We supply assembly equipment to small electronics factories and to builders of assembly lines. Their operators put beads and dots of single-component glue on housings, boards and lamps by hand, and the results vary. They need a desktop automatic glue dispensing machine with two work tables, so that one operator can load one table while the machine works at the other.

The machine stands on a bench indoors. Glue will drip on it, and drips must not stop its motion. The needle must not drip between shots. An emergency stop must cut the drives, shut off the glue and keep the tool from falling, without relying on software. Customers keep their own fixtures and needles.

| Target or limit | Value |
|---|---|
| Yearly volume | 300 machines |
| Fixture area on each table | at least 125 × 160 mm |
| Needle travel relative to the work | at least 450 mm across, 250 mm front to back, 120 mm vertical |
| Height of parts passing under the raised head | up to 100 mm |
| Speed | 500 mm/s level, 300 mm/s vertical |
| Payload | 10 kg on each table, 5 kg of tool |
| Repeatability | 0.05 mm |
| Shots | 2 a second |
| Usable glue in one filling | at least 2.5 litres, fed at up to 0.6 MPa |
| Machine size, without glue supply, hoses and leads | at most 850 wide, 600 deep, 750 high (mm) |
| Mass, complete and empty | at most 80 kg |
| Supplies | 220 V, 250 W; shop air at 0.4 to 0.6 MPa |
| Fixture interface | M4 screws on a 25 mm grid, two 5 mm pins 75 mm apart |
| Needle interface | Luer lock |

The designer's answer:

**What two tables ask of the travel**

Each table is 180 mm wide and 140 mm deep. With centres 276 mm apart, their outer edges lie 228 mm either side of the middle, so the needle must cross 456 mm. I give it 500.

Front to back, 140 mm covers the table. Another 132 mm brings it well clear in front of the needle for loading. That makes 272 mm, and I give it 300.

**What moves, and what stands still**

| Choice | Taken | Rejected, and why |
|---|---|---|
| Front-to-back motion | Two moving tables under a fixed beam | A travelling gantry moves about 23 kg with its tool, against 11.3 kg for a loaded table, and sweeps over the operator's hands |
| Drive | Toothed belt, 60 mm a turn: 500 rpm at 500 mm/s | A screw of 10 mm lead needs 3,000 rpm, where a stepper has little torque left |
| Holding the tool up | Power-off brake on the motor | A balance spring suits only one tool weight |
| Glue store | Tank beside the machine | 2.5 litres on the head would use about half its payload |
| Shut-off | Spool that closes away from the outlet | A needle closing toward its seat pushes a drop out |

The beam's length follows: 500 travel + 82 carriage + two 8 mm buffers + 1 mm at each end = 600 mm between the columns. The columns therefore bolt to the outside of the 600 mm base.

Each column is 35 × 100 mm with 5 and 7 mm walls. Sideways, I = (100 × 35³ − 86 × 25³)/12 = 245,000 mm⁴. Over 289 mm between bolts, two columns give 24EI/h³ = 16,800 N/mm. The head's 33 N sways them 0.002 mm, before any give in the joints.

**One belt drive, four times**

All axes share a 2 N m NEMA 23 stepper, a 20-tooth pulley, a 15 mm belt and two miniature rails. I set the acceleration at 3 m/s². Moving masses and motor forces at speed are estimates.

| Axis | Mass with payload | Force needed, before friction | Motor force at speed |
|---|---|---|---|
| Table | 11.3 kg | 34 N | 105 N |
| Across | 11 kg | 33 N | 105 N |
| Vertical | 6.3 kg | 62 + 19 = 81 N | 125 N |

The belt limits acceleration before the motor does. The idler is drawn out with 85 N, or 42.5 N a strand. With a table at the rear and pulled forward, the short strand keeps 42.5 − 34 × 700/726 = 10 N. The vertical belt is set to 70 N; at the foot of its stroke the return strand keeps 35 − 81 × 167/438 = 4 N. More tension would load the motor's bearing, as the belt's middle stands 17.5 mm out from the motor's face.

At 6,400 microsteps a turn, one step is 60/6,400 = 0.0094 mm.

The tool's weight acts 122 mm ahead of the beam's rail seats. Rails 68 mm apart see 49 × 122/68 = 88 N, shared by two blocks.

**Glue falls beside the rails**

A fixed strip 110 mm wide covers each table's drive. The saddle's wings pass under its edges and rise outside them to the table. Drips leave the strip 5 mm outside the bed's wall and land on stainless decks. The beam and head have fixed covers too, with carriage arms passing round them. Bellows would shorten the travel.

**A valve that draws back**

A 14 mm piston gives 154 mm² × 0.4 MPa = 62 N. The return spring takes about 34 N at full stroke, leaving 28 N for seal friction and the glue's push on the spool. The 4 mm spool moves 3 mm. On closing it seals first, then withdraws another 1.3 mm, drawing back 12.6 × 1.3 = 16 mm³. A knob sets this. Screwed right in, it still leaves 0.7 mm of lap.

**The tank**

The relief valve opens at 0.69 MPa, and the tank is to be tested at 1.5 times that. Hoop stress in the 146 × 4 mm shell is 0.69 × 142/8 = 12 MPa. The flat 8 mm bottom sees more, up to 1.24 × 0.69 × 69²/8² = 64 MPa, against 235 MPa at yield. The lid lifts with 0.69 × π/4 × 137² = 10.2 kN, or 3.4 kN on each of three M8 swing bolts. An HDPE liner keeps glue off the steel and lifts out for cleaning.

**Making 300 a year**

| Pieces | Material | Process and what it asks |
|---|---|---|
| Sides, nose, columns, beam, beds, saddles, Z body, hood, rail covers | 6063-T6 | Extruded and sawn; constant section, milled only at seats and openings |
| Tables, X carriage, Z slider and end plates, tool plate, valve bracket | 6061-T6 | Milled |
| Cross members, end blocks, tensioners, stop posts | 6061-T6 | Sawn bar, then faced or drilled |
| Floor plate | S235, zinc plated | Laser-cut 8 mm plate, drilled in a jig |
| Panels, caps, air box | DC01, painted | Laser-cut, some bent |
| Decks, flags | stainless 304 | Laser-cut and bent |
| Valve cylinder and cap | 6061-T6 | Milled; cap also turned |
| Wetted valve bodies, knob | stainless 303 | Turned or milled |
| Spool; lip seals | stainless 420; PTFE | Turned; spool hardened and ground |
| Tank | S235, painted | Tube and laser-cut plate, TIG welded; rim faced afterwards |
| Idler pins; hinge pins | C45; 42CrMo4 | Turned |

Eleven extrusion dies are many for this volume, and the 91 mm hood uses only 27 m of profile a year. In return, walls, lips and grooves need little machining; only seats and openings are milled.

Motors, rails, belts, pulleys, idlers, buffers, drivers, the 24 V 350 W supply, pendant, chain and air fittings are bought.

**Leads, hoses and the stop**

The stop's closed contact feeds the drive relay, the brake and the glue solenoid, and enables the step signals. Pressing it acts on all four without firmware. The brake holds 1.5 N m/9.55 mm = 157 N against 62 N.

Head leads and two air tubes run up the right side and through a chain on the beam. The glue hose hangs free.

The pendant hangs outside the left column, and its lead lies on the bench under the nose. In front of the right column the tool plate would pass 13 mm from it and could crush a hand reaching for it. A hand needs 100 mm; here the head comes no nearer than √(86² + 30² + 52²) = 105 mm.

**Assembly and service**

1. Fit the electrics to the floor, then dowel on the sides and cross members.
2. Build each table drive on its bed, set its belt and lower it onto its dowels.
3. Fit the nose, then raise the columns with the finished beam between them.
4. Build the head on its carriage, then fit chain, decks, rear panel, covers and tables.
5. Fit the valve, air box, pendant and tank.

The valve comes off the tool plate with two screws from the front, and dowels bring it back to its place.

**Check against the brief**

| Target | Verdict |
|---|---|
| 300 a year | Not shown: the processes need no casting or moulding tools, but machining and assembly hours are still to be worked out |
| Fixture area | Met: 140 × 180 mm |
| Travel | Met: 500, 300 and 140 mm |
| Parts 100 mm high | Met: 117 mm under the raised head |
| Speeds | To be tested: 500 and 300 rpm at the motors |
| Payloads | To be tested; forces as tabled |
| Repeatability | To be tested |
| 2 shots a second | To be tested |
| Glue supply | Volume met: about 2.9 litres between strainer and lifting holes; feed at 0.6 MPa to be tested, and missed on weaker shop air, which the regulator can't raise: it needs a booster, or the buyer's word that less will do |
| Size | Met: 816 × 545 × 678 mm, with the pendant on its hook |
| Mass | To be weighed; estimated 72 kg |
| 220 V, 250 W | Voltage met; power to be tested |
| Shop air | To be tested at 0.4 MPa |
| Fixtures, needles | Met: M4 threads on a 25 mm grid, two reamed 5 mm holes 75 mm apart, Luer lock adapter |
| Emergency stop | Missed if the vertical belt breaks: the tool falls. With the belt whole, holding force met; stopping to be tested. At the foot of the stroke the brake's full 157 N would slacken the return strand (35 − 157 × 167/438 < 0), so brake torque or belt tension must be worked out again |
| Drips | To be tested with each glue, at the needle and on the decks, where glue may build up 4.5 mm before the saddles touch it |

Trade-offs I accept, apart from the first, which must be cured before release:

- The brake acts through the belt, so a broken belt drops the tool, and the need to keep it from falling is missed. The slide must get a catch that holds its 62 N without the belt. Still to be worked out are where it grips, what trips it when the belt parts, with power on or off, and how far the tool may drop first; then it must be tested with a 5 kg tool. The model has no such catch.
- There are no encoders. Lost steps show only at the next homing.
- While the needle works at table level, anything under the tool plate must stay below 54 mm.
- The glue hose bows about 300 mm behind the machine.
- The carriage screws engage only 3 mm in the guide blocks.

design.py (build123d, millimetres) builds the pieces and their assembly, and ends with product, the parts list, where each made piece names the folder of its shop programs. Its other words: bodies: what moves as one, the first standing still; joins: how the copies of a body hold; joints: a tree, each at 0 in the pose drawn; stops: copies that meet at the end of a range; loops: pins that close a linkage; couples: gears, screws, belts and cables; springs: their two ends; cables: drawn only; order: each copy with the way it comes from, and how far; show: about six seconds of the product at work; beside: lies by the product; carries: the load of its use; yearly: how many are made in a year; spec: the ratings, loads, sizes and flows of such a product; drives: what moves each axis; tools: tool points with their payload. Part 1 of 4:

FILE: design.py
"""Desktop glue dispensing robot: two Y tables, an X beam, a Z head with a suck-back valve, and a pressure tank."""

import math
from collections import namedtuple

from build123d import *


# ---- Threads and holes
PITCH = {3: 0.5, 4: 0.7, 5: 0.8, 6: 1.0, 8: 1.25, 10: 1.5, 9.73: 0.907, 13.16: 1.337, 20: 1.5}
G18, G14 = 9.73, 13.16  # ISO 228 G1/8 and G1/4
CLEAR = {3: 3.4, 4: 4.5, 5: 5.5, 6: 6.6}
SINK = {3: 6, 4: 8, 5: 10, 6: 11}
CAP_HEAD = {3: (5.5, 2.5), 4: (7, 3), 5: (8.5, 4), 6: (10, 5)}  # ISO 4762: across, key
BUTTON_HEAD = {3: (5.7, 2), 4: (7.6, 2.5)}  # ISO 7380
DOWEL, DOWEL_L, DOWEL_SEAT, DOWEL_SLIP, DOWEL_LOOSE, LEAD_IN, CLINCH = 4, 12, 3.98, 4.02, 4.3, 0.3, 4.2
DOWEL_IN, DOWEL_ROOM, DOWEL_FLOAT = 7, 6, 0.5  # pressed in so far; the depth of a blind hole over it; its play each way along a slot
PRESSED = 8.04  # a turned spigot for a reamed hole of 8
SHEET, PLATE = 1.5, 2
EDGE_BREAK = 0.3  # on cut edges that a hand meets, where the piece is not tumbled

# ---- Base; heights count from its underside
FOOT_H, BASE_W, BASE_H, NOSE_D, BACK = 25, 600, 120, 62, 528
HALF, BED_L = BASE_W / 2, BACK - NOSE_D
LEDGE, LEDGE_X, SHELF_Z, FLOOR_T, FLOOR_FRONT = 8, 271, 66, 8, 42
FLOOR_Z = FOOT_H + LEDGE + FLOOR_T
SIDE_T, GROOVE_Z = 20, (20, 105)
SIDE_SECTION = [(0, 0, 1), (0, 16.5), (-2, 16.5), (-2, 23.5), (0, 23.5), (0, 51.5), (-0.5, 52), (0, 52.5), (0, 61.5), (-0.5, 62), (0, 62.5),
                (0, 101.5), (-2, 101.5), (-2, 108.5), (0, 108.5), (0, 120, 2),
                (-9.5, 120), (-10.5, 119), (-11.5, 120), (-20, 120, 0.5), (-20, 118.3), (-16, 118.3), (-16, 116.5), (-20, 116.5),
                (-20, SHELF_Z), (-38, SHELF_Z, 1), (-38, SHELF_Z - LEDGE, 1), (-20, SHELF_Z - LEDGE, 3), (-20, 8), (-38, 8, 1), (-38, 0, 1)]
SIDE_VOIDS = [(-15, -5, 4, 15), (-15, -5, 25, 57), (-15, -5, 65, 100), (-13, -5, 110, 115.5)]
NOSE_SKIN = [(62, 120), (50, 120, 6), (0, 89, 8), (0, 62, 10), (19, 50, 8), (19, 0, 2), (62, 0)]
NOSE_ROOM = [(62, 8), (23, 8, 3), (23, 52.2, 12), (4, 64.2, 6), (4, 71, 1), (9, 72, 2), (9, 80, 2), (4, 81, 1), (4, 86.8, 4), (44.7, 112, 2), (62, 112)]
NOSE_PORTS = [(50, 116), (5, 76), (24, 4.5)]
SLOPE = math.degrees(math.atan2(31, 50))
PANEL = Pos(0, 25, 104.5) * Rot(SLOPE, 0, 0)
BUTTON_X, BUTTON_D, STOP_X, STOP_D, NOSE_WALL, NOSE_FACE = (-241, -149, -103, 120), 19, -195, 22, 4, 19
ROCKER_AT, ROCKER_CUT, SOCKET_AT, SOCKET_CUT, JACK_PITCH = (-238, 28), (27.2, 22.2), (240, 28), (19.6, 11.2), 25  # KCD4 rocker, DE-9 socket
ROCKER_WALL, ROCKER_RELIEF = 2.5, (40, 28)  # the rocker snaps into a panel of 3 at most
JACKS = [(-JACK_PITCH / 2, 0), (JACK_PITCH / 2, 0)]
CORNER_D, CORNER_H, CORNER_Z, CAP_Y, CAP_SCREW_Z = 16, 97, 62.5, 54, (31, 94)
FLOOR_SCREW_Y, NOSE_SCREWS = (85, 225, 365, 505), [(x, 52) for x in (-180, 0, 180)]
FLOOR_DOWEL_Y = (120, 470)
FLOOR_DOWELS = [(s * LEDGE_X, y) for s in (-1, 1) for y in FLOOR_DOWEL_Y]
FEET = [(x, y) for x in (-225, 225) for y in (165, 470)]
CROSS_Y, CROSS_W, CROSS_H, CROSS_PITCH, CROSS_SINK = (145, 400), 30, 39, 15, 7
CROSS_SCREWS = [(s * LEDGE_X, k * CROSS_PITCH / 2) for s in (-1, 1) for k in (-1, 1)]
DECK_Z, DECK_EDGE, DECK_TUCK, TABLE_X = 141.5, 283.7, 46.8, 138
DECK_X = (DECK_EDGE + TABLE_X + DECK_TUCK) / 2
DECK_TAB, DECK_SCREW_Z = (30, 14), -8.5
DECK_SCREWS = [(x, DECK_Z - FOOT_H + DECK_SCREW_Z) for x in (-DECK_X, 0, DECK_X)]

# ---- Electrics on the floor and the rear panel
SUPPLY_AT, SUPPLY_SIZE, SUPPLY_HOLES = (-195, 300), (115, 215, 30), [(x, y) for x in (-25, 25) for y in (-75, 75)]
DRIVER_AT, DRIVER_SIZE, DRIVER_HOLES = [(x, 315) for x in (-63, 63, -21, 21)], (34, 118, 75), [(0, -56), (0, 56)]
DRIVER_PLUGS = (-38, -8, 28)  # supply, step and direction, motor
RELAY_AT, RELAY_HOLES = (-100, 205), [(-22, 0), (22, 0)]
BUS_AT, BUS_HOLES = (0, 215), [(-56, 0), (56, 0)]
FUSE_AT, FUSE_L, FUSE_HOLES = (-140, 159), 30, [(-20, 0), (20, 0)]
LIMITER_AT, LIMITER_L, LIMITER_HOLES = (-68, 170), 20, [(-15, 0), (15, 0)]
MAINS_CLIPS, MAINS_CLIP_HOLES, MAINS_EYE = [(-238, 95), (-228, 150), (-262, 180), (-262, 425)], [(10, 0)], 7
GEAR_SCREWS = [(x + u, y + v) for (x, y), holes in [*((at, DRIVER_HOLES) for at in DRIVER_AT), (RELAY_AT, RELAY_HOLES), (BUS_AT, BUS_HOLES), (FUSE_AT, FUSE_HOLES),
                                                    (LIMITER_AT, LIMITER_HOLES), *((at, MAINS_CLIP_HOLES) for at in MAINS_CLIPS)] for u, v in holes]
EARTH_AT, REAR_BOND_AT, NOSE_BOND_AT = FLOOR_STUDS = [(-190, 440), (-190, 490), (-170, 80)]
REAR_STUD, NOSE_STUD, TERMINAL_T = (REAR_BOND_AT[0], 34), (NOSE_BOND_AT[0], 33), 1.6
BOARD_AT, BOARD_SIZE, BOARD_T, BOARD_LIFT = (175, 250), (150, 110), 1.6, 8
BOARD_HOLES = [(x, y) for x in (-69, 0, 69) for y in (-49, 49)]
PLUGS = {"supply": (-52, -46), "relay": (-38, -46), "stop": (-26, -46), "start 1": (-12, -46), "reset": (12, -46), "purge": (23, -46),
         "start 2": (34, -46), "pendant": (50, -46), "y1 step": (-54, 46), "x step": (-40, 46), "z step": (-26, 46), "y2 step": (-12, 46),
         "y1 home": (12, 46), "y2 home": (26, 46), "x home": (40, 46), "z home": (54, 46), "fan": (-64, 34), "solenoid": (-64, 25),
         "brake": (60, 2), "drive bus": (-16, -19)}
INLET_AT, INLET_CUT, INLET_HOLES = (-230, 50), (28, 32), [(-18, 0), (18, 0)]  # IEC 60320 C14
FAN_AT, FAN_SIZE, FAN_T, FAN_HOLES = (0, 60), 60, 15, [(x, y) for x in (-25, 25) for y in (-25, 25)]
VENT_X, REAR_SCREWS = (-138, 138), [(s * (HALF - SIDE_T / 2), z) for s in (-1, 1) for z in GROOVE_Z]

# ---- One belt drive serves all four axes. In an axis's frame x runs along it, y across, z up from the rail seats
WEB, FLOOR_W, ROOF, CARRIAGE_TOP, SEAT_PLAY, RUN_OUT = 7, 1, 24, 31, 0.1, 14
MOTOR_W, MOTOR_L, MOTOR_PILOT, MOTOR_FLANGE, SHAFT, SHAFT_L, SHAFT_FLAT, MOTOR_SOCKET = 56.4, 76, 38.1, 5, 8, 24, 3.5, 48  # NEMA 23
MOTOR_HOLES = [(x, y) for x in (-23.57, 23.57) for y in (-23.57, 23.57)]
MOTOR_BORE = MOTOR_PILOT + 0.1
BRAKE_D, BRAKE_L, BRAKE_DISC, BRAKE_SOCKET = 56, 37, (42, 8, 11), (0, 29.5, -MOTOR_L - 5)  # on Z; its disc's diameter and faces behind the motor
TEETH, BELT_PITCH, BELT_W, BELT_Z, BELT_BACK = 20, 3, 15, 10.5, 1.2
TOOTH, GULLET, TIP_R = (1.7, 1.17), (1.82, 1.28), 0.28  # HTD 3M: width and height of the belt's round tooth and of the wheels' groove
PULLEY_R, FLANGE_R, TRACK, HUB_Z, WHEEL_TOP, SET_SCREW_Z, SET_SCREW_L = 9.17, 11, (2.5, 18.5), -5, 19.5, -1.2, 6
IDLER_FOOT, IDLER_BORE, IDLER_SEAT, BEARING = 1.5, 11, 12.99, (6, 13, 5)  # 686
SPIGOT, PIN_COLLAR, COLLAR_TOP, PIN_SHOULDER, PIN_TOP, CLIP_Z, CLIP_GROOVE = 8, 10, 1, 7.4, 21.7, 19.7, (5, 0.75)
TENSIONER, TENSIONER_W, TENSIONER_T, TENSION_SCREWS = (-10, 32), 20, 8, [(16, 0), (26, 0)]  # about the idler's axis
TENSION, TENSION_SLOT, TENSION_SINK = (-2, 5), 10.2, 4.5  # slid in by 5, the idler lets the belt pass over a flange
POST_H, STOP_POST_W, STOP_POST_SINK = 30, 20, 7
CLAMP_L, CLAMP_BACK, CLAMP_FOOT, CLAMP_STEP, CLAMP_GROOVE, CLAMP_TOP = 21, -5, 3.5, 18.5, 2, [(x, -1) for x in (-7, 7)]
CLAMP_TEETH, CLAMP_GROOVE_END = [k * BELT_PITCH for k in range(-3, 4)], CLAMP_STEP - CLAMP_GROOVE / 2 - 0.1
SQUEEZE, CLAMP_PLATE_T, PINCH_SCREWS, KEY_WAY = 0.1, 3, [(x, 20.8) for x in (-4.5, 4.5)], 7
CLAMP_LAND = PULLEY_R + BELT_BACK - SQUEEZE
Buffer = namedtuple("Buffer", "d height thread stud z")
ROOF_MID, OVERRUN = (ROOF + CARRIAGE_TOP) / 2, 1
BUFFER, Z_BUFFER = Buffer(15, 8, 4, 8, 23.5), Buffer(10, 5, 3, 5, ROOF_MID)
SENSOR_HOLES, SENSOR_PLUG = [(0, -9.5), (0, 9.5)], (9, 6, 10)
FLAG_REACH, FLAG_TIP, FLAG_SCREWS = 14, 9.5, [(-10, ROOF_MID), (-17, ROOF_MID)]
Guide = namedtuple("Guide", "width height pitch block_w block_l top holes thread")
MGN12C = Guide(12, 8, 25, 27, 34.7, 13, (15, 20), 3.5)
MGN12H = Guide(12, 8, 25, 27, 45.4, 13, (20, 20), 3.5)
MGN15C = Guide(15, 10, 40, 32, 42.1, 16, (20, 25), 4)

# ---- The axes
HEAD_X, BEAM_Z = 224, 464
Slide = namedtuple("Slide", "name on moves frame guide rail_y rail_mid rail_l blocks at range motor idler clamp length")
Y1, Y2 = (Slide(name, "frame", body, Plane((x, NOSE_D, 137), (0, 1, 0), (0, 0, 1)), MGN12C, 29, 216, 400, (-27.5, 27.5), 236, (-170, 130), 392, 29, 0, 90)
          for name, body, x in (("y1", "left table", -TABLE_X), ("y2", "right table", TABLE_X)))
X = Slide("x", "frame", "head", Plane((0, 452, BEAM_Z), (1, 0, 0), (0, -1, 0)), MGN15C, 34, 0, 595, (-22.5, 22.5), HEAD_X, (-474, 26), 270, -285, -8, 82)
Z = Slide("z", "head", "slide", Plane((HEAD_X, 401, 311), (0, 0, 1), (0, -1, 0)), MGN12H, 25.5, 130, 250, (0,), 212, (-140, 0), 276, 57, 37, 130)
TABLES, AXES = (Y1, Y2), (Y1, Y2, X, Z)

# ---- Y units; sections are halves, (y, z, corner radius)
BED_SECTION = [(50, -7, 1), (50, 4.5), (46.5, 4.5), (46.5, 6.3), (50, 6.3), (50, 8, 0.5), (46, 8), (46, 20, 1), (43.5, 20, 1), (43.5, 1)]
Y_COVER_SECTION = [(47.5, 33, 1), (47.5, 28.5, 1), (52.5, 28.5, 0.5), (52.5, 23, 0.5), (55, 23, 0.5), (55, 36, 1)]
SADDLE_SECTION = [(15.5, 24, 1), (15.5, 13), (23, 13), (23, 18, 2), (35, 18, 2), (35, 13), (42.5, 13), (42.5, 21.5, 1), (47.3, 21.5, 1),
                  (47.3, 10.5, 3), (66, 10.5, 3), (66, 39), (58, 39), (58, 16, 1), (51.5, 16, 1), (51.5, 27, 1), (47, 27, 1), (43, 31, 1)]
Y_PLATE_W, Y_PLATE_Z, Y_COVER_SCREWS, Y_PLATE_SCREWS = 110, (8, 36), [(-51, 32), (51, 32)], [(-39.5, 13.5), (39.5, 13.5)]
END_BLOCK, END_BLOCK_SCREWS = (15, 86, 30), [(7.5, -16), (7.5, 16)]
BED_DOWELS = [(y - NOSE_D, 0) for y in CROSS_Y]
BED_SCREWS = [(x, y) for x, _ in BED_DOWELS for y in (-17, 17)]
BED_NOTCH = ((Y1.at + Y1.clamp, 45), (18, 16), 17)  # in the lip, for the key of the belt clamp's screws: centre, size and floor
Y_END = Y1.at + Y1.range[1] + Y1.length / 2
Y_SEAT_END, BUFFER_SEAT = 423, END_BLOCK[0] + OVERRUN + BUFFER.height - Y1.at - Y1.range[0]
BUFFER_NOTCH = (-Y1.length / 2 - RUN_OUT, BUFFER_SEAT, -Y1.rail_y - 12, -Y1.rail_y + 12, 4.5)  # in the saddle's front end
Y_POST, Y_SENSOR, Y_WIRE = (Y_END + BUFFER.height + OVERRUN + STOP_POST_W / 2, -Y1.rail_y), (Y_END + FLAG_REACH, Y1.rail_y), (441.5, 12)
TABLE_SIZE, TABLE_T, TABLE_Z, TABLE_GRID = (140, 180), 10, 39, 25
TABLE_DOWELS, FIXTURE_DOWELS = [(0, -62), (0, 62)], [(60, -37.5), (60, 37.5)]
TABLE_SCREWS = [(x, y) for x in (-35, 35) for _, y in TABLE_DOWELS]

# ---- Gantry
COLUMN_W, COLUMN_D, COLUMN_Y, COLUMN_TOP, COLUMN_WALL, COLUMN_END, COLUMN_GROOVE = 35, 100, 470, 518, 5, 7, 34
COLUMN_SCREWS, COLUMN_DOWELS = [(COLUMN_Y + y, FOOT_H + z) for y in (-23, 23) for z in GROOVE_Z], [(COLUMN_Y, FOOT_H + z) for z in GROOVE_Z]
WIRE_WAY, LEAD_WAY, BASE_WAY, BEAM_WAY, CAP_WAY, BOX_WAY = 24, 15, (COLUMN_Y, 107), (486, BEAM_Z), 20, (COLUMN_Y + 6, 312)
CAP_SCREWS, GROMMET_D = [(0, -46.5), (0, 46.5)], 20
BEAM_H, BEAM_BACK = 108, -66
BEAM_SECTION = [(54, -66, 2), (54, 30, 1), (51, 30, 1), (51, 1, 1)]
BEAM_VOID = [(50, -62, 2), (50, -49, 1), (40, -49, 3), (40, -37, 3), (50, -37, 2), (50, -19, 2), (40, -19, 3), (40, -7, 0.5)]
BEAM_SCREWS, BEAM_DOWELS = [(y, z) for y in (-45, 45) for z in (-13, -43)], [(-46, -3.5), (46, -3.5)]
BEAM_WINDOW, MOTOR_COVER_X, MOTOR_COVER_SCREWS = (195, 40), (185, 299), [(x, y) for x in (200, 274) for y in (-46, 46)]
BEAM_COVER_L, BEAM_COVER_Z, BEAM_COVER_SCREWS = 668, (32, 38), [(x, y) for x in (-327, 327) for y in (-17, 17)]
BEAM_COVER_SECTION = [(12, 35, 1), (13, 32), (21, 32), (22, 35, 1), (32, 35), (38.5, 33.5), (38.5, 32), (41.5, 32), (41.5, 35.8, 1), (32.5, 38)]
X_ARM_TOP, X_ARM_Y, X_ROOF_SINK, X_ARM_SINK = 44, 48.5, 4, 6
HEAD_SCREWS, HEAD_DOWELS = [(0, -X_ARM_Y), (0, X_ARM_Y)], [(s * X.blocks[0], s * X_ARM_Y) for s in (-1, 1)]
X_CARRIAGE_SECTION = [(16, 24), (16, 16), (50, 16), (50, 32), (54, 32), (54, 44), (42.5, 44), (42.5, 31)]

# ---- Head
Z_BODY_L, Z_END_T, Z_LUG, Z_COVER_Z = 324, 8, (9, 10), (41.5, 44)
Z_BODY_SECTION = [(45, -7, 1), (45, 3), (44, 3.5), (44, 6.5), (45, 7), (45, 16), (44, 16.5), (44, 19.5), (45, 20), (45, 29, 1), (40, 29, 1), (40, 1, 0.5)]
Z_COVER_SECTION = [(28, 41.5, 1), (30.5, 39.5, 1), (30.5, 33, 0.5), (33, 33, 0.5), (33, 41, 1), (29, 44, 1)]
Z_END_OUTLINE = [(45, -7, 1), (45, 29, 2), (33, 44, 3)]
Z_SLIDER_SECTION = [(39, 24), (39, 30), (49, 30), (49, 47), (34, 47), (34, 31)]
Z_PAD, Z_END_SCREWS, Z_COVER_Y, Z_WIRE = (44, 27), [(-14, -2.2), (14, -2.2)], 14, (Z.rail_y, 12)
Z_COVER_SCREWS = [(Z_LUG[0] / 2, -Z_COVER_Y), (Z_LUG[0] / 2, Z_COVER_Y)]
Z_BODY_SCREWS, Z_DOWELS = ([(BEAM_Z - Z.frame.origin.Z + y, -x) for x, y in points] for points in (HEAD_SCREWS, HEAD_DOWELS))
Z_STOP = Z.length / 2 + Z_BUFFER.height + OVERRUN + STOP_POST_W / 2
Z_POST, Z_SEAT_END = (Z.at + Z_STOP, -Z.rail_y), 262
Z_SENSOR = (Z.at + Z.length / 2 + FLAG_REACH, Z.rail_y)
TOOL_X, TOOL_W, TOOL_Z, TOOL_T = (-143, 72), 100, 47, 8
TOOL_SCREWS = [(38 * (k - 1.5), y) for k in range(4) for y in (-43.5, 43.5)]
HOOD, HOOD_W, HOOD_D, HOOD_H, HOOD_LID = Pos(HEAD_X, 408, 552), 95, 70, 91, 3
HOOD_SECTION = [(33, 66, 2), (33, 60, 2), (40, 60, 2), (40, 0), (43, 0), (43, 6), (47, 8, 1), (47, 16, 1), (43, 18), (43, 30), (45, 31, 1), (45, 39, 1), (43, 40),
                (43, 52), (45, 53, 1), (45, 70, 5)]
HOOD_PORTS = [(s * x, y) for s in (-1, 1) for x, y in ((43.5, 12), (38, 65))]
HOOD_FLOOR_SCREWS, BRACKET_SCREWS, HOOD_WAY = [(-14, -12), (14, -12)], [(-40, -8), (40, -8)], (0, MOTOR_SOCKET)
HOOD_ARCH = (-30, 30, -15, 66, 6)  # the motor's rear end and brake stand out through it, under the chain
X_SENSOR = (278, 464)
X_FLAG = (X_SENSOR[0] - X.at - X.range[1], X_SENSOR[1] - HOOD.position.Y)
X_FLAG_SCREWS, HOSE_CLIP, HOSE_EYE = [(0, -11), (0, -19)], (26, 38), (12, 0, 23)

# ---- Cable chain, 15 x 30 inside
LINK, LINK_H, LINK_W, LINK_BEND, CHAIN_X, CHAIN_Y, CHAIN_LIFT = 20, 20, 40, 30.5, 248, 500, 10.5
RESTING, LOWER, BOW, UPPER = 14, 1, 8, 13
MOVING = LOWER + BOW + UPPER
CHAIN_END_HOLES = [(20, -7), (20, 7)]


def chain_headings(laid):
    """Where each moving link points once so many more links lie on the beam; the head moves two pitches for each."""
    return ([180] * (LOWER + laid) + [180 - 180 / BOW * (k + 0.5) for k in range(BOW)] + [0] * UPPER)[:MOVING]


CHAIN_PINS = [(CHAIN_X - RESTING * LINK, COLUMN_TOP + CHAIN_LIFT)]
for heading in map(math.radians, chain_headings(0)):
    CHAIN_PINS.append((CHAIN_PINS[-1][0] + LINK * math.cos(heading), CHAIN_PINS[-1][1] + LINK * math.sin(heading)))

# ---- Suck-back valve; heights count from the underside of its stack
VALVE, VALVE_W = Pos(HEAD_X, 330, 385), 20
OUTLET_TOP, CHAMBER_TOP, LEAK_TOP, CYLINDER_TOP, VALVE_TOP = 3, 29, 46, 81, 91
TIES = [(x, y) for x in (-7.4, 7.4) for y in (-7.4, 7.4)]  # they pass midway between the glue port's thread and the chamber's sides
CAP_TIES = [(x, y) for x in (-7, 7) for y in (-7, 7)]
NOZZLE_D, NOZZLE_L, ADAPTER_L, NEEDLE_TIP, GLUE_BORE, GLUE_Z, GLUE_X = 11, 11, 16, -59, 5, 12.5, 25
AIR_Z, AIR_X, AIR_SWING, ELBOW_H, GLUE_ELBOW_H, LUER = (86, 57), 15.5, (0, 28), 14, 21, 7.8  # Luer lock, ISO 80369-7
BORE, BORE_FLOOR, POCKET, POCKET_FLOOR, STROKE, PISTON_H, CAP_SPIGOT, RING_GROOVE = 14, 65, 9, 51, 3, 6, 5, (11.6, 2)
SPOOL_D, WAIST_D, SPOOL_TIP, SPOOL_EDGE, WAIST, SEAL, ROD_RING = 4, 2.4, 3.5, 6.5, (8.3, 12.5), (8, 2.5), (6.6, 2)
PILOT_D, PILOT_H, PISTON_GROOVE = 7.96, 1.5, 11.4
LEAK_D, SEAT_DEPTH, REGISTER_DEPTH = 16, SEAL[1] + PILOT_H, PILOT_H + 0.2
PISTON_Z, CAP_RING_Z, SEAL_CONE, SPOOL_RELIEF = BORE_FLOOR + STROKE, CYLINDER_TOP - CAP_SPIGOT / 2, 0.7, (2.3, 1)
HUB_D, HUB_H, PISTON_THREAD, SEAL_BORE, SEAL_SLEEVE, OUTLET_RING = 6, 4, 6.3, 3.95, (6.4, 1.7), (8.1, 12.2, 1.15)
SEAT_RING, SLEEVE_LEAD, SLEEVE_ANGLE, SLEEVE_ROUNDS = (6.2, 1), 0.7, 20, (0.15, 1)  # the lead-in for the ring, rounded at its tip and its crest
SPOOL_TOP = PISTON_Z - HUB_H
VALVE_SPRING = {"wire": 1.1, "outer": 8.6, "active_coils": 8, "free_length": 23, "fitted_length": PISTON_Z - POCKET_FLOOR}
KNOB_D, KNOB_Z, STEM_BORE, STEM_D, STEM_THREAD, STEM_GROOVE = 13, (98, 110), 3.5, 3.45, 86, (1.9, 77.3, 78.7)
STEM_COLLAR, STEM_STOP = 4, (82, 82.15)  # its cone matches the floor of the cap's tapped hole
VALVE_BRACKET, VALVE_BRACKET_T, VALVE_SCREWS, TOOL_THREADS = (-13, 31, 46, 92), 6, [(-7, 62), (7, 62)], [(25, 80 - 18 * k) for k in range(4)]
CHEEK_H, CHEEK_GAP, TOOL_DOWELS = 2, VALVE_W + 0.06, [(0, 52), (0, 86)]
BRACKET_FRONT, BRACKET_BACK = VALVE_W / 2 - CHEEK_H, VALVE_W / 2 + VALVE_BRACKET_T

# ---- Air box; its origin is the foot of its wall, in the middle of the column's outer face
BOX, BOX_W, BOX_H = Pos(HALF + COLUMN_W, COLUMN_Y, 282), 70, 236
BOX_T, BOX_GAP, LID_RELIEF = PLATE, 0.5, 7
GAUGE_Z, GAUGE_D, REGULATOR_Z, REGULATOR_D, UNION_D, UNION_H = 158, 40, 57, 30, 12, 11
BOX_SCREWS, LID_SCREWS = [(y, z) for y in (-22, 22) for z in (16, 205)], [(60, -30), (60, 30)]
TOP_UNIONS, FOOT_UNIONS = [(24, -12), (24, 16)], [(18, 0), (46, 0)]
SOLENOID_AT, SOLENOID_HOLES = (18, 110), [(-7, -12), (7, 12)]

# ---- Pendant
PENDANT, PENDANT_T, PENDANT_H, HANGER_TOP, HANGER_BAR = Pos(-395, 490, 44) * Rot(0, 0, -90), 28, 211, 228, 6  # outside the left column, a hand's room from the head's way
PENDANT_OUTLINE = [(16, 0, 30), (36.5, 5, 5), (36.5, 108, 30), (52, 126, 12), (52, 207, 9), (22, 211, 30)]
SEAM, BEZEL = 0.6, 1.5
SCREEN, KEY_X, KEY_ROWS = (62, 52, 168), (-21, -7, 7, 21), [(112, 11), (98, 11), (84, 11), (71, 9), (59.5, 9), (48, 9), (36.5, 9)]
KEYPAD, TOP_KEYS, TOP_KEY_Z, PLUG_L = (-28.5, 28.5, 30, 134), [(-21, 11), (0, 19), (21, 11)], 127, 26
HOOK = Pos(-HALF - COLUMN_W, PENDANT.position.Y, PENDANT.position.Z + HANGER_TOP - HANGER_BAR) * Rot(0, 0, -90)
HOOK_W, HOOK_T, HOOK_CATCH, HOOK_SCREWS = 34, 4, (0, PENDANT.position.X - HOOK.position.X - 7), [(-9, -26), (9, -26)]

# ---- Pressure tank; its -y side looks at the operator
TANK, TANK_D, TANK_WALL, SHELL_H, RIM_T, RIM_BORE, BOTTOM_T = Pos(527, 452, 0) * Rot(0, 0, 7), 146, 4, 304, 9, 120, 8
LID_D, LID_T, LID_RING, BOLT_R, BOLT_TURNS, HINGE_Z, LUG_T, LUG_GAP, LUG_H = 160, 12, (130, 3.5), 88, (-51, 69, 189), 248, 5, 14, 34
LID_Z, LID_GROOVE, EYE_TURNS, FITTING_H = SHELL_H + RIM_T, (127.4, 137, 2.7), (-22, -60, 0), 17
LID_PORTS = {"outlet": ((0, 0), G14), "relief": ((-33, -8), G18), "vent": ((-20, -36), G18), "air": ((51, 0), G14), "filler": ((10, 38), 20)}
BOTTOM_Z, LID_PILOT, LINER, HOSE_GRIP, DIP_STOP = 6, (119.2, 3, 1), (118, 294, 1), 10, -12
DIP_D, DIP_WALL, DIP_Z, HINGE_D, HINGE_GROOVE = 6, 0.5, (23, LID_Z + LID_T + DIP_STOP), 8, (6, 0.75)
BOLT_L, EYE_WASHER = 90, (8.4, 24, 2)  # ISO 7093

# ---- Turned outlines, (radius, height) from the foot up
IDLER_PIN = [(SPIGOT / 2 - 0.3, 0.3 - WEB - TENSIONER_T), (PRESSED / 2, 1.1 - WEB - TENSIONER_T), (PRESSED / 2, -WEB), (PIN_COLLAR / 2, -WEB), (PIN_COLLAR / 2, COLLAR_TOP),
             (PIN_SHOULDER / 2, COLLAR_TOP), (PIN_SHOULDER / 2, IDLER_FOOT), (BEARING[0] / 2, IDLER_FOOT), (BEARING[0] / 2, PIN_TOP - 0.3), (BEARING[0] / 2 - 0.3, PIN_TOP)]
SPOOL_NECK = [(SPOOL_D / 2, SPOOL_EDGE), (SPOOL_D / 2 - 0.1, SPOOL_EDGE + 0.6), (WAIST_D / 2, WAIST[0]), (WAIST_D / 2, WAIST[1]), (SPOOL_D / 2, WAIST[1] + 2)]
SPOOL = [(SPOOL_D / 2 - 0.4, SPOOL_TIP), (SPOOL_D / 2, SPOOL_TIP + 1), *SPOOL_NECK, (SPOOL_D / 2, SPOOL_TOP), (1.5, SPOOL_TOP), (1.5, SPOOL_TOP + 5), (1.1, SPOOL_TOP + 5.4)]
SLEEVE = [(SEAL_SLEEVE[0] / 2 - SLEEVE_LEAD * math.tan(math.radians(SLEEVE_ANGLE)), 0, SLEEVE_ROUNDS[0]), (SEAL_SLEEVE[0] / 2, SLEEVE_LEAD, SLEEVE_ROUNDS[1]),
          (SEAL_SLEEVE[0] / 2, SEAL_SLEEVE[1]), (SEAL[0] / 2, SEAL_SLEEVE[1])]
PILOT = [(PILOT_D / 2 - LEAD_IN, PILOT_H), (PILOT_D / 2, PILOT_H - LEAD_IN), (PILOT_D / 2, 0)]  # from its tip to the face that it stands on
LEAK_END = [*PILOT, (LEAK_D / 2 - LEAD_IN, 0), (LEAK_D / 2, -LEAD_IN)]
LEAK_FOOT, LEAK_HEAD = [(r, CHAMBER_TOP - h) for r, h in LEAK_END], [(r, LEAK_TOP + h) for r, h in LEAK_END]
PISTON_R = BORE / 2 - 0.05
PISTON = [(HUB_D / 2 - LEAD_IN, -HUB_H), (HUB_D / 2, LEAD_IN - HUB_H), (HUB_D / 2, 0), (PISTON_R - LEAD_IN, 0), (PISTON_R, LEAD_IN), (PISTON_R, PISTON_H - LEAD_IN),
          (PISTON_R - LEAD_IN, PISTON_H)]
KNOB = [(STEM_D / 2 - 0.4, PISTON_Z + PISTON_H), (STEM_D / 2, PISTON_Z + PISTON_H + 0.4), (STEM_D / 2, STEM_STOP[0]), (STEM_COLLAR / 2, STEM_STOP[1]),
        (STEM_COLLAR / 2, STEM_THREAD - 0.5), (2.5, STEM_THREAD), (2.5, KNOB_Z[0]),
        (KNOB_D / 2 - 1, KNOB_Z[0]), (KNOB_D / 2, KNOB_Z[0] + 1), (KNOB_D / 2, KNOB_Z[1] - 1), (KNOB_D / 2 - 1, KNOB_Z[1])]
HINGE_GRIP = LUG_GAP + 2 * LUG_T + 0.6
HINGE_PIN = [(6, -3), (6.5, -2.5), (6.5, 0), (HINGE_D / 2 - 0.05, 0), (HINGE_D / 2 - 0.05, HINGE_GRIP + 2.5), (HINGE_D / 2 - 0.55, HINGE_GRIP + 3)]

# ======================================================================== features

WAYS = {"+X": (1, 0, 0), "-X": (-1, 0, 0), "+Y": (0, 1, 0), "-Y": (0, -1, 0), "+Z": (0, 0, 1), "-Z": (0, 0, -1)}
UP, CUT = (Align.CENTER, Align.CENTER, Align.MIN), Mode.SUBTRACT
Drilled = namedtuple("Drilled", "kind place d depth through spare", defaults=[0])
HOLE_TABLE = []  # the holes as they are drawn, as on a drawing's hole table


def spots(side, level, points):
    """Places on the face that looks toward side, each with its z out of that face; a point gives the other two coordinates."""
    k = "XYZ".index(side[1])
    return [Plane((*p[:k], level, *p[k:]), (0, 1, 0) if k == 0 else (1, 0, 0), WAYS[side]).location for p in points]


def about(centre, points):
    return [(centre[0] + x, centre[1] + y) for x, y in points]


def whole(half):
    """A symmetric outline from its right half."""
    return [*half, *((-p[0], *p[1:]) for p in reversed(half))]


def outline(points):
    """A sketch through (x, y) or (x, y, corner radius)."""
    if sum(a[0] * b[1] - a[1] * b[0] for a, b in zip(points, [*points[1:], points[0]])) < 0:
        points = points[::-1]
    with BuildSketch() as s:
        Polygon(*[p[:2] for p in points], align=None)
        for r in sorted({p[2] for p in points if len(p) > 2}):
            fillet([v for v in s.vertices() if any(p[2:] == (r,) and math.dist(p[:2], (v.X, v.Y)) < 1e-6 for p in points)], r)
    return s.sketch


def folded(path, t=SHEET):
    """The edge of a sheet whose middle follows path, with square bends of inner radius t."""
    ways = [(Vector(b) - Vector(a)).normalized() for a, b in zip(path, path[1:])]
    sides = {1: [], -1: []}
    for p, a, b in zip(path, [ways[0], *ways], [*ways, ways[-1]]):
        turn = round(a.cross(b).Z)
        out = Vector(0, 0, 1).cross(a + b if turn else a) * t / 2
        for s, side in sides.items():
            side.append((p[0] + s * out.X, p[1] + s * out.Y, *([t if s == turn else 2 * t] if turn else [])))
    return outline(sides[1] + sides[-1][::-1])


def prism(sketch, axis, start, end, mode=Mode.ADD):
    """Extrudes a sketch of the two other coordinates along an axis."""
    plane = {"X": Plane.YZ.offset(start), "Y": Plane.XZ.offset(-start), "Z": Plane.XY.offset(start)}[axis]
    extrude(plane * sketch, end - start, dir=WAYS["+" + axis], mode=mode)


def slab(x0, x1, y0, y1, r=0):
    return outline([(x, y, *([r] if r else [])) for x, y in ((x0, y0), (x1, y0), (x1, y1), (x0, y1))])


def window(centre, size, r=0):
    return slab(centre[0] - size[0] / 2, centre[0] + size[0] / 2, centre[1] - size[1] / 2, centre[1] + size[1] / 2, r)


def slot(a, b, width):
    """A sketch with round ends about the points a and b."""
    with BuildSketch() as s:
        SlotCenterPoint((Vector(a) + Vector(b)) / 2, b, width)
    return s.sketch


def dowel_slot(first, second):
    """The second dowel of a pair lies in a slot that points at the first."""
    play = (Vector(second) - Vector(first)).normalized() * DOWEL_FLOAT
    return slot(Vector(second) - play, Vector(second) + play, DOWEL_SLIP)


def brick(x0, x1, y0, y1, z0, z1, mode=Mode.ADD):
    with Locations(((x0 + x1) / 2, (y0 + y1) / 2, (z0 + z1) / 2)):
        Box(abs(x1 - x0), abs(y1 - y0), abs(z1 - z0), mode=mode)


def disc(d, z0, z1, mode=Mode.ADD, at=Location()):
    with Locations(at * Pos(0, 0, z0)):
        Cylinder(d / 2, z1 - z0, align=UP, mode=mode)


def hexagon(flats, z0, z1, mode=Mode.ADD, at=Location()):
    with BuildSketch() as s:
        RegularPolygon(flats / 2, 6, major_radius=False)
    extrude(at * Pos(0, 0, z0) * s.sketch, z1 - z0, mode=mode)


def turned(profile, mode=Mode.ADD, at=(Location(),)):
    """Revolves (radius, height) points about z, closed along the axis."""
    points = [(0, profile[0][1]), *(p for p in profile if p[0]), (0, profile[-1][1])]
    with Locations(*at):
        add(Solid.revolve(Face(Wire.make_polygon([(r, 0, z) for r, z in points])), 360, Axis.Z), mode=mode)


def groove(d, z0, z1, outside=40):
    """A turned groove down to diameter d."""
    revolve(Plane.XZ * slab(d / 2, outside / 2, z0, z1), Axis.Z, mode=CUT)


def point(d):
    """The length of a 118 degree drill's point."""
    return d / 2 / math.tan(math.radians(59))


def tap_drill(m):
    return round(m - PITCH[m], 1)


def drill(places, d, depth, through=True):
    HOLE_TABLE.extend(Drilled("drill", p, d, depth, through) for p in places)
    turned([(0, -depth - (0 if through else point(d))), (d / 2, -depth), (d / 2, 0)], CUT, places)


def recess(places, d, depth):
    HOLE_TABLE.extend(Drilled("recess", p, d, depth, False) for p in places)
    turned([(d / 2, -depth), (d / 2, 0)], CUT, places)


def counterbore(places, m, sink, depth):
    drill(places, CLEAR[m], depth)
    recess(places, SINK[m], sink)


def tap(places, m, depth, through=False, spare=3):
    """A thread at its major diameter; a blind one is drilled deeper by spare pitches."""
    HOLE_TABLE.extend(Drilled("tap", p, m, depth, through, spare) for p in places)
    core, floor = tap_drill(m), depth + spare * PITCH[m]
    pilot = [] if through else [(0, -floor - point(core)), (core / 2, -floor), (core / 2, -depth)]
    turned([*pilot, (m / 2, -depth), (m / 2, 0)], CUT, places)


def ream(places, d, depth, through=False):
    """An H7 hole with a lead-in."""
    HOLE_TABLE.extend(Drilled("ream", p, d, depth, through) for p in places)
    pilot = [] if through else [(0, -depth - point(d - 0.2)), (d / 2 - 0.1, -depth)]
    turned([*pilot, (d / 2, -depth), (d / 2, -LEAD_IN), (d / 2 + LEAD_IN, 0)], CUT, places)


def dowel_holes(places, depth):
    """The first dowel locates; the second leaves the play for squaring up."""
    ream(places[:1], DOWEL_SLIP, depth, True)
    drill(places[1:], DOWEL_LOOSE, depth)


def rail_pitches(a):
    count = int((a.rail_l - 10) // a.guide.pitch) + 1
    return [(k - (count - 1) / 2) * a.guide.pitch for k in range(count)]


def rail_screws(a):
    return [(a.rail_mid + x, s * a.rail_y) for s in (-1, 1) for x in rail_pitches(a)]


def block_screws(a, rows=(-1, 1)):
    """About the carriage's middle; row -1 is the inner one."""
    along, across = a.guide.holes
    return [(x + i * along / 2, s * (a.rail_y + j * across / 2)) for s in (-1, 1) for x in a.blocks for i in (-1, 1) for j in rows]


def buffer_spots(a):
    """On X and Y they stand over a guide block, where the carriage is thick enough to back them."""
    if a is Z:
        return spots("-X", -a.length / 2, [(0, Z_BUFFER.z)]) + spots("+X", a.length / 2, [(-a.rail_y, Z_BUFFER.z)])
    start, y = (-a.length / 2, a.rail_y) if a is X else (BUFFER_SEAT, -a.rail_y)
    return spots("-X", start, [(y, BUFFER.z)]) + spots("+X", a.length / 2, [(y, BUFFER.z)])


def rail_seats(a, start, end):
    half = a.guide.width / 2 + SEAT_PLAY
    return [slab(start, end, y - half, y + half, 5.5) for y in (-a.rail_y, a.rail_y)]


def tension_slots(a):
    """For the heads of the tensioner's screws, for the idler's pin and for the screws, each with its floor."""
    start, pin, end = a.idler + TENSION[0], a.idler + TENSION[1], a.idler + TENSION_SCREWS[-1][0] + TENSION[1]
    return [(slot((start, 0), (end, 0), TENSION_SLOT), FLOOR_W - TENSION_SINK), (slot((start, 0), (pin, 0), TENSION_SLOT), -WEB), (slot((pin, 0), (end, 0), CLEAR[4]), -WEB)]


def drive_seats(a, start, end):
    """What each axis's body has: rail seats with shoulders, the motor's register and threads, and the tensioner's slots."""
    for seat in rail_seats(a, start, end):
        prism(seat, "Z", 0, FLOOR_W, CUT)
    for sketch, floor in tension_slots(a):
        prism(sketch, "Z", floor, FLOOR_W, CUT)
    disc(MOTOR_BORE, -WEB, FLOOR_W, CUT, Pos(a.motor, 0, 0))
    tap(spots("+Z", 0, rail_screws(a)), 3, WEB, True)
    tap(spots(*(("+Z", FLOOR_W) if a is X else ("-Z", -WEB)), about((a.motor, 0), MOTOR_HOLES)), 4, WEB + FLOOR_W, True)


def key_ways(a, wall, thickness):
    """Holes in the side wall for the belt clamp's screws and their key."""
    drill(spots("+Y", wall, about((a.at + a.clamp, 0), PINCH_SCREWS)), KEY_WAY, thickness)


def carriage_holes(a):
    """What each carriage has: screws for the belt clamp, threads for buffers and flag."""
    b = Z_BUFFER if a is Z else BUFFER
    counterbore(spots("+Z", CARRIAGE_TOP, about((a.clamp, 0), CLAMP_TOP)), 3, 3.5, CARRIAGE_TOP - ROOF)
    tap(buffer_spots(a), b.thread, b.stud + 2 * PITCH[b.thread])
    if a is not X:
        tap(spots("+X", a.length / 2, about((a.rail_y, 0), FLAG_SCREWS)), 3, 6)


# ======================================================================== base


def floor_outline():
    return slab(-HALF + SIDE_T + 1, HALF - SIDE_T - 1, FLOOR_FRONT, BACK - 1, 3)


def make_floor_plate():
    with BuildPart() as p:
        prism(floor_outline(), "Z", -FLOOR_T, 0)
        tap(spots("+Z", 0, [(s * LEDGE_X, y) for s in (-1, 1) for y in FLOOR_SCREW_Y] + NOSE_SCREWS), 5, FLOOR_T, True)
        for front, rear in (FLOOR_DOWELS[:2], FLOOR_DOWELS[2:]):
            ream(spots("-Z", -FLOOR_T, [front]), DOWEL_SLIP, FLOOR_T, True)
            prism(dowel_slot(front, rear), "Z", -FLOOR_T, 0, CUT)
        tap(spots("+Z", 0, FEET), 10, FLOOR_T, True)
        tap(spots("+Z", 0, GEAR_SCREWS + FLOOR_STUDS), 4, FLOOR_T, True)
        tap(spots("+Z", 0, about(BOARD_AT, BOARD_HOLES)), 3, FLOOR_T, True)
        drill(spots("+Z", 0, about(SUPPLY_AT, SUPPLY_HOLES)), CLEAR[4], FLOOR_T)
    return p.part


def side_section(s):
    with BuildSketch() as section:
        add(outline([(s * x, *rest) for x, *rest in SIDE_SECTION]))
        for x0, x1, z0, z1 in SIDE_VOIDS:
            add(slab(s * x0, s * x1, z0, z1, 1.5), mode=CUT)
    return section.sketch


def side_member(s):
    """s is 1 on the right and -1 on the left; the origin is the outer, lower, front corner."""
    out, origin = "+X" if s > 0 else "-X", (-NOSE_D, -FOOT_H)
    with BuildPart() as p:
        prism(side_section(s), "Y", 0, BED_L)
        drill(spots("-Z", 0, [(s * (LEDGE_X - HALF), y - NOSE_D) for y in FLOOR_SCREW_Y]), 6, LEDGE)
        tap(spots("+Z", SHELF_Z, [(s * (LEDGE_X - HALF), y - NOSE_D + k * CROSS_PITCH / 2) for y in CROSS_Y for k in (-1, 1)]), 5, LEDGE, True)
        ream(spots("-Z", 0, [(s * (LEDGE_X - HALF), y - NOSE_D) for y in FLOOR_DOWEL_Y]), DOWEL_SEAT, LEDGE, True)
        ream(spots("+Z", SHELF_Z, [(s * (LEDGE_X - HALF), y - NOSE_D) for y in CROSS_Y]), DOWEL_SEAT, LEDGE, True)
        tap(spots(out, -2 * s, about(origin, COLUMN_SCREWS)), 6, 11)
        ream(spots(out, -2 * s, about(origin, COLUMN_DOWELS)), DOWEL_SEAT, 6)
        drill(spots(out, 0, about(origin, [BASE_WAY])), WIRE_WAY, SIDE_T)
        ports = [(-s * SIDE_T / 2, z) for z in GROOVE_Z]
        tap(spots("-Y", 0, ports) + spots("+Y", BED_L, ports), 4, 10)
    return p.part


def make_left_side():
    return side_member(-1)


def make_right_side():
    return side_member(1)


def make_cross_member():
    """Faced on top and underneath; dowels set it on the sides, and the Y beds on it."""
    left, right = (-LEDGE_X, 0), (LEDGE_X, 0)
    with BuildPart() as p:
        Box(BASE_W - 2 * SIDE_T - 2, CROSS_W, CROSS_H, align=UP)
        counterbore(spots("+Z", CROSS_H, CROSS_SCREWS), 5, CROSS_SINK, CROSS_H)
        tap(spots("+Z", CROSS_H, [(s * TABLE_X + y, 0) for s in (-1, 1) for _, y in BED_SCREWS[:2]]), 4, 8)
        ream(spots("+Z", CROSS_H, [(-TABLE_X, 0), (TABLE_X, 0)]), DOWEL_SEAT, DOWEL_IN + 0.5)
        ream(spots("-Z", 0, [left]), DOWEL_SLIP, DOWEL_ROOM)
        prism(dowel_slot(left, right), "Z", 0, DOWEL_ROOM, CUT)
    return p.part


def make_corner_block():
    with BuildPart() as p:
        brick(-SIDE_T, -PLATE, -CORNER_D, 0, -CORNER_H / 2, CORNER_H / 2)
        counterbore(spots("-Y", -CORNER_D, [(-SIDE_T / 2, z - CORNER_Z) for z in GROOVE_Z]), 4, 8, CORNER_D)
        tap(spots("+X", -PLATE, [(CAP_Y - NOSE_D, z - CORNER_Z) for z in CAP_SCREW_Z]), 4, 10)
    return p.part


def nose_section():
    return outline(NOSE_SKIN + NOSE_ROOM)


def make_nose():
    end = HALF - PLATE
    with BuildPart() as p:
        prism(nose_section(), "X", -end, end)
        drill([PANEL * Pos(x, 0, 0) for x in BUTTON_X], BUTTON_D + 0.2, NOSE_WALL + 0.1)
        drill([PANEL * Pos(STOP_X, 0, 0)], STOP_D + 0.3, NOSE_WALL + 0.1)
        for cut in ((ROCKER_AT, ROCKER_CUT, 1), (SOCKET_AT, SOCKET_CUT, 2.5)):
            prism(window(*cut), "Y", NOSE_FACE, NOSE_FACE + NOSE_WALL, CUT)
        prism(window(ROCKER_AT, ROCKER_RELIEF, 5.5), "Y", NOSE_FACE + ROCKER_WALL, NOSE_FACE + NOSE_WALL, CUT)
        tap(spots("-Y", NOSE_FACE, about(SOCKET_AT, JACKS)), 3, NOSE_WALL, True)
        drill(spots("-Z", 0, NOSE_SCREWS), 6, LEDGE)
        drill(spots("-Z", 0, [NOSE_STUD]), CLEAR[4], LEDGE)
        tap(spots("-X", -end, NOSE_PORTS) + spots("+X", end, NOSE_PORTS), 3, 7)
    return p.part


def make_nose_cap():
    with BuildPart() as p:
        prism(outline(NOSE_SKIN), "X", -PLATE / 2, PLATE / 2)
        drill(spots("+X", PLATE / 2, NOSE_PORTS), 3.6, PLATE)
        drill(spots("+X", PLATE / 2, [(CAP_Y, z) for z in CAP_SCREW_Z]), 4.8, PLATE)
    return p.part


def make_rear_panel():
    with BuildPart() as p:
        with BuildSketch() as s:
            add(slab(-HALF, HALF, 0, BASE_H - 0.3, 2))
            add(window(INLET_AT, INLET_CUT, 1), mode=CUT)
            with Locations(*[(x, FAN_AT[1]) for x in VENT_X]), GridLocations(8, 0, 9, 1):
                SlotOverall(60, 4, rotation=90, mode=CUT)
            for x in range(-21, 22, 7):
                with Locations((FAN_AT[0] + x, FAN_AT[1])):
                    SlotOverall(2 * round(math.sqrt(28**2 - x**2)), 4, rotation=90, mode=CUT)
        prism(s.sketch, "Y", 0, PLATE)
        drill(spots("+Y", PLATE, REAR_SCREWS), 5, PLATE)
        drill(spots("+Y", PLATE, [REAR_STUD]), CLEAR[4], PLATE)
        drill(spots("+Y", PLATE, DECK_SCREWS), 4, PLATE)
        drill(spots("+Y", PLATE, about(INLET_AT, INLET_HOLES) + about(FAN_AT, FAN_HOLES)), 3.6, PLATE)
    return p.part


def deck(width):
    """A tab at its rear is screwed to the rear panel, which holds and earths it."""
    rear, half = BED_L / 2 - SHEET / 2, DECK_TAB[0] / 2
    with BuildPart() as p:
        with BuildSketch():
            RectangleRounded(width, BED_L - 0.4, 1)
            add(slab(-half - SHEET, half + SHEET, rear - 3.5, BED_L), mode=CUT)
        extrude(amount=SHEET)
        prism(folded([(rear - 5, SHEET / 2), (rear, SHEET / 2), (rear, -DECK_TAB[1])]), "X", -half, half)
        tap(spots("+Y", BED_L / 2, [(0, DECK_SCREW_Z)]), 3, SHEET, True)
    return p.part


def make_side_deck():
    return deck(DECK_EDGE - TABLE_X - DECK_TUCK)


def make_middle_deck():
    return deck(2 * (TABLE_X - DECK_TUCK))


# ======================================================================== belt drive


def make_tensioner():
    """It slides behind the web and carries the idler's pin; two screws from the belt's side lock it."""
    with BuildPart() as p:
        brick(*TENSIONER, -TENSIONER_W / 2, TENSIONER_W / 2, -WEB - TENSIONER_T, -WEB)
        ream(spots("+Z", -WEB, [(0, 0)]), SPIGOT, TENSIONER_T, True)
        tap(spots("+Z", -WEB, TENSION_SCREWS), 4, TENSIONER_T, True)
    return p.part


def make_idler_pin():
    with BuildPart() as p:
        turned(IDLER_PIN)
        groove(CLIP_GROOVE[0], CLIP_Z, CLIP_Z + CLIP_GROOVE[1])  # DIN 6799
    return p.part


def make_stop_post():
    """Square, so that the buffer meets it with its whole face."""
    with BuildPart() as p:
        Box(STOP_POST_W, STOP_POST_W, POST_H, align=UP)
        counterbore(spots("+Z", POST_H, [(0, 0)]), 6, STOP_POST_SINK, POST_H)
    return p.part


def make_belt_clamp():
    """Seven of the belt's teeth are squeezed into its grooves, which they more than fill; the plate seats on the land above them."""
    with BuildPart() as p:
        brick(-CLAMP_L / 2, CLAMP_L / 2, CLAMP_BACK, PULLEY_R, CLAMP_FOOT, ROOF)
        brick(-CLAMP_L / 2, CLAMP_L / 2, PULLEY_R, CLAMP_LAND, CLAMP_STEP, ROOF)
        with Locations(*[(x, PULLEY_R, CLAMP_GROOVE_END) for x in CLAMP_TEETH]):
            Cylinder(CLAMP_GROOVE / 2, CLAMP_GROOVE_END - CLAMP_FOOT, align=(Align.CENTER, Align.CENTER, Align.MAX), mode=CUT)
            Sphere(CLAMP_GROOVE / 2, arc_size1=0, align=UP, mode=CUT)
        tap(spots("+Y", CLAMP_LAND, PINCH_SCREWS), 3, 6.5)
        tap(spots("+Z", ROOF, CLAMP_TOP), 3, 8)
    return p.part

def make_clamp_plate():
    with BuildPart() as p:
        prism(slab(-CLAMP_L / 2, CLAMP_L / 2, CLAMP_FOOT, ROOF - 0.2, 1), "Y", CLAMP_LAND, CLAMP_LAND + CLAMP_PLATE_T)
        drill(spots("+Y", CLAMP_LAND + CLAMP_PLATE_T, PINCH_SCREWS), CLEAR[3], CLAMP_PLATE_T)
    return p.part


def make_home_flag():
    with BuildPart() as p:
        prism(folded([(SHEET / 2, -21), (SHEET / 2, 0), (FLAG_REACH + 4, 0)]), "Z", ROOF - 0.5, CARRIAGE_TOP + 0.5)
        brick(FLAG_REACH - 4, FLAG_REACH + 4, -SHEET / 2, SHEET / 2, FLAG_TIP, ROOF)
        drill(spots("+X", SHEET, FLAG_SCREWS), CLEAR[3], SHEET)
    return p.part


def make_x_flag():
    with BuildPart() as p:
        prism(folded([(-24, -SHEET / 2), (0, -SHEET / 2), (0, -25)]), "X", -5, 5)
        drill(spots("-Z", -SHEET, X_FLAG_SCREWS), CLEAR[3], SHEET)
    return p.part


# ======================================================================== Y units


def make_y_bed():
    with BuildPart() as p:
        prism(outline(whole(BED_SECTION)), "X", 0, BED_L)
        drive_seats(Y1, -RUN_OUT, Y_SEAT_END)
        prism(window(*BED_NOTCH[:2]), "Z", BED_NOTCH[2], ROOF, CUT)
        ream(spots("+Z", FLOOR_W, BED_DOWELS[:1]), DOWEL_SLIP, WEB + FLOOR_W, True)
        prism(dowel_slot(*BED_DOWELS), "Z", -WEB, FLOOR_W, CUT)
        counterbore(spots("+Z", FLOOR_W, BED_SCREWS), 4, 4.5, WEB + FLOOR_W)
        tap(spots("+Z", FLOOR_W, END_BLOCK_SCREWS + [(BED_L - x, y) for x, y in END_BLOCK_SCREWS]), 4, WEB + FLOOR_W, True)
        tap(spots("+Z", FLOOR_W, about(Y_SENSOR, SENSOR_HOLES)), 3, WEB + FLOOR_W, True)
        tap(spots("+Z", FLOOR_W, [Y_POST]), 6, WEB + FLOOR_W, True)
        drill(spots("+Z", FLOOR_W, [Y_WIRE]), LEAD_WAY, WEB + FLOOR_W)
    return p.part


def make_y_end_block():
    length, width, height = END_BLOCK
    with BuildPart() as p:
        brick(0, length, -width / 2, width / 2, FLOOR_W, FLOOR_W + height)
        counterbore(spots("+Z", FLOOR_W + height, END_BLOCK_SCREWS), 4, 7, height)
        tap(spots("-X", 0, Y_PLATE_SCREWS), 4, 10)
    return p.part


def make_y_end_plate():
    with BuildPart() as p:
        prism(slab(-Y_PLATE_W / 2, Y_PLATE_W / 2, *Y_PLATE_Z, 1), "X", -PLATE, 0)
        drill(spots("-X", -PLATE, Y_COVER_SCREWS), CLEAR[3], PLATE)
        drill(spots("-X", -PLATE, Y_PLATE_SCREWS), CLEAR[4], PLATE)
    return p.part


def make_y_cover():
    with BuildPart() as p:
        prism(outline(whole(Y_COVER_SECTION)), "X", 0, BED_L)
        tap(spots("-X", 0, Y_COVER_SCREWS) + spots("+X", BED_L, Y_COVER_SCREWS), 3, 7)
    return p.part


def make_saddle():
    with BuildPart() as p:
        prism(outline(whole(SADDLE_SECTION)), "X", -Y1.length / 2, Y1.length / 2)
        prism(slab(*BUFFER_NOTCH), "Z", Y1.guide.top, CARRIAGE_TOP, CUT)
        counterbore(spots("+Z", CARRIAGE_TOP, block_screws(Y1)), 3, 5, CARRIAGE_TOP - Y1.guide.top)
        carriage_holes(Y1)
        tap(spots("+Z", TABLE_Z, TABLE_SCREWS), 4, 9)
        ream(spots("+Z", TABLE_Z, TABLE_DOWELS), DOWEL_SEAT, DOWEL_IN + 0.5)
    return p.part


def make_table():
    with BuildPart() as p:
        with BuildSketch():
            RectangleRounded(*TABLE_SIZE, 3)
        extrude(amount=TABLE_T)
        counterbore(spots("+Z", TABLE_T, TABLE_SCREWS), 4, 5, TABLE_T)
        tap(spots("+Z", TABLE_T, [(i * TABLE_GRID, j * TABLE_GRID) for i in range(-2, 3) for j in range(-3, 4)]), 4, TABLE_T, True)
        ream(spots("+Z", TABLE_T, FIXTURE_DOWELS), 5, TABLE_T, True)
        ream(spots("-Z", 0, TABLE_DOWELS[:1]), DOWEL_SLIP, DOWEL_ROOM)
        prism(dowel_slot(*TABLE_DOWELS), "Z", 0, DOWEL_ROOM, CUT)
    return p.part


# ======================================================================== gantry


def column_section(s):
    with BuildSketch() as section:
        with Locations((s * COLUMN_W / 2, 0)):
            RectangleRounded(COLUMN_W, COLUMN_D, 1.5)
            RectangleRounded(COLUMN_W - 2 * COLUMN_WALL, COLUMN_D - 2 * COLUMN_END, 0.8, mode=CUT)
            with GridLocations(COLUMN_W, 2 * COLUMN_GROOVE, 2, 2):
                Circle(1.5, mode=CUT)
    return section.sketch


def column(s):
    """s is 1 on the right and -1 on the left; the origin is the foot of the inner face."""
    out, inner = ("+X", "-X")[::s]
    origin, front, height = (-COLUMN_Y, -FOOT_H), -COLUMN_D / 2, COLUMN_TOP - FOOT_H
    bolts = about(origin, COLUMN_SCREWS + on_column(BEAM_SCREWS))
    with BuildPart() as p:
        prism(column_section(s), "Z", 0, height)
        drill(spots(inner, 0, bolts), CLEAR[6], COLUMN_WALL)
        drill(spots(out, s * COLUMN_W, bolts), 11, COLUMN_WALL)  # for the screws' heads and the key
        for pair in (COLUMN_DOWELS, on_column(BEAM_DOWELS)):
            dowel_holes(spots(inner, 0, about(origin, pair)), COLUMN_WALL)
        tap(spots("-Y", front, [(x - s * HALF, BEAM_Z - FOOT_H + y) for x, y in BEAM_COVER_SCREWS if x * s > 0]), 4, COLUMN_END, True)
        tap(spots("+Z", height, about((s * COLUMN_W / 2, 0), CAP_SCREWS)), 3, 8)
        drill(spots(inner, 0, about(origin, [BASE_WAY] if s > 0 else [BASE_WAY, BEAM_WAY])), WIRE_WAY, COLUMN_WALL)
        if s > 0:
            box = (0, BOX.position.Z - FOOT_H)
            tap(spots(out, COLUMN_W, about(box, BOX_SCREWS)), 4, COLUMN_WALL, True)
            tap(spots(out, COLUMN_W, about(box, about(SOLENOID_AT, SOLENOID_HOLES))), 3, COLUMN_WALL, True)
            drill(spots(out, COLUMN_W, about(origin, [BOX_WAY])), LEAD_WAY, COLUMN_WALL)
        else:
            tap(spots(out, -COLUMN_W, about((HOOK.position.Y - COLUMN_Y, HOOK.position.Z - FOOT_H), HOOK_SCREWS)), 4, COLUMN_WALL, True)
    return p.part


def on_column(points):
    """Points of the beam's section as (y, z) of the machine."""
    return [(X.frame.origin.Y - z, BEAM_Z + y) for y, z in points]


def make_left_column():
    return column(-1)


def make_right_column():
    return column(1)


def make_column_cap():
    with BuildPart() as p:
        with BuildSketch():
            RectangleRounded(COLUMN_W, COLUMN_D, 1.5)
        extrude(amount=SHEET)
        drill(spots("+Z", SHEET, CAP_SCREWS), CLEAR[3], SHEET)
    return p.part


def make_entry_cap():
    with BuildPart() as p:
        add(make_column_cap())
        drill(spots("+Z", SHEET, [(0, CAP_WAY)]), GROMMET_D, SHEET)
    return p.part


def beam_section():
    with BuildSketch() as section:
        add(outline(whole(BEAM_SECTION)))
        add(outline(whole(BEAM_VOID)), mode=CUT)
    return section.sketch


def make_beam():
    on_top = lambda points: spots("+Y", BEAM_H / 2, [(x, X.frame.origin.Y - y) for x, y in points])
    with BuildPart() as p:
        prism(beam_section(), "X", -HALF, HALF)
        drive_seats(X, -HALF - RUN_OUT, HALF + RUN_OUT)
        key_ways(X, BEAM_H / 2, 3)
        prism(slab(BEAM_WINDOW[0], HALF + 10, -BEAM_WINDOW[1], BEAM_WINDOW[1], 6), "Z", BEAM_BACK, BEAM_BACK + 4, CUT)
        for side, x in (("-X", -HALF), ("+X", HALF)):
            tap(spots(side, x, BEAM_SCREWS), 6, 13)
            ream(spots(side, x, BEAM_DOWELS), DOWEL_SEAT, 8)
        tap(spots("-Z", BEAM_BACK, MOTOR_COVER_SCREWS), 3, 4, True)
        tap(on_top(about(X_SENSOR, SENSOR_HOLES) + about((CHAIN_X, CHAIN_Y), CHAIN_END_HOLES)), 3, 7)
    return p.part
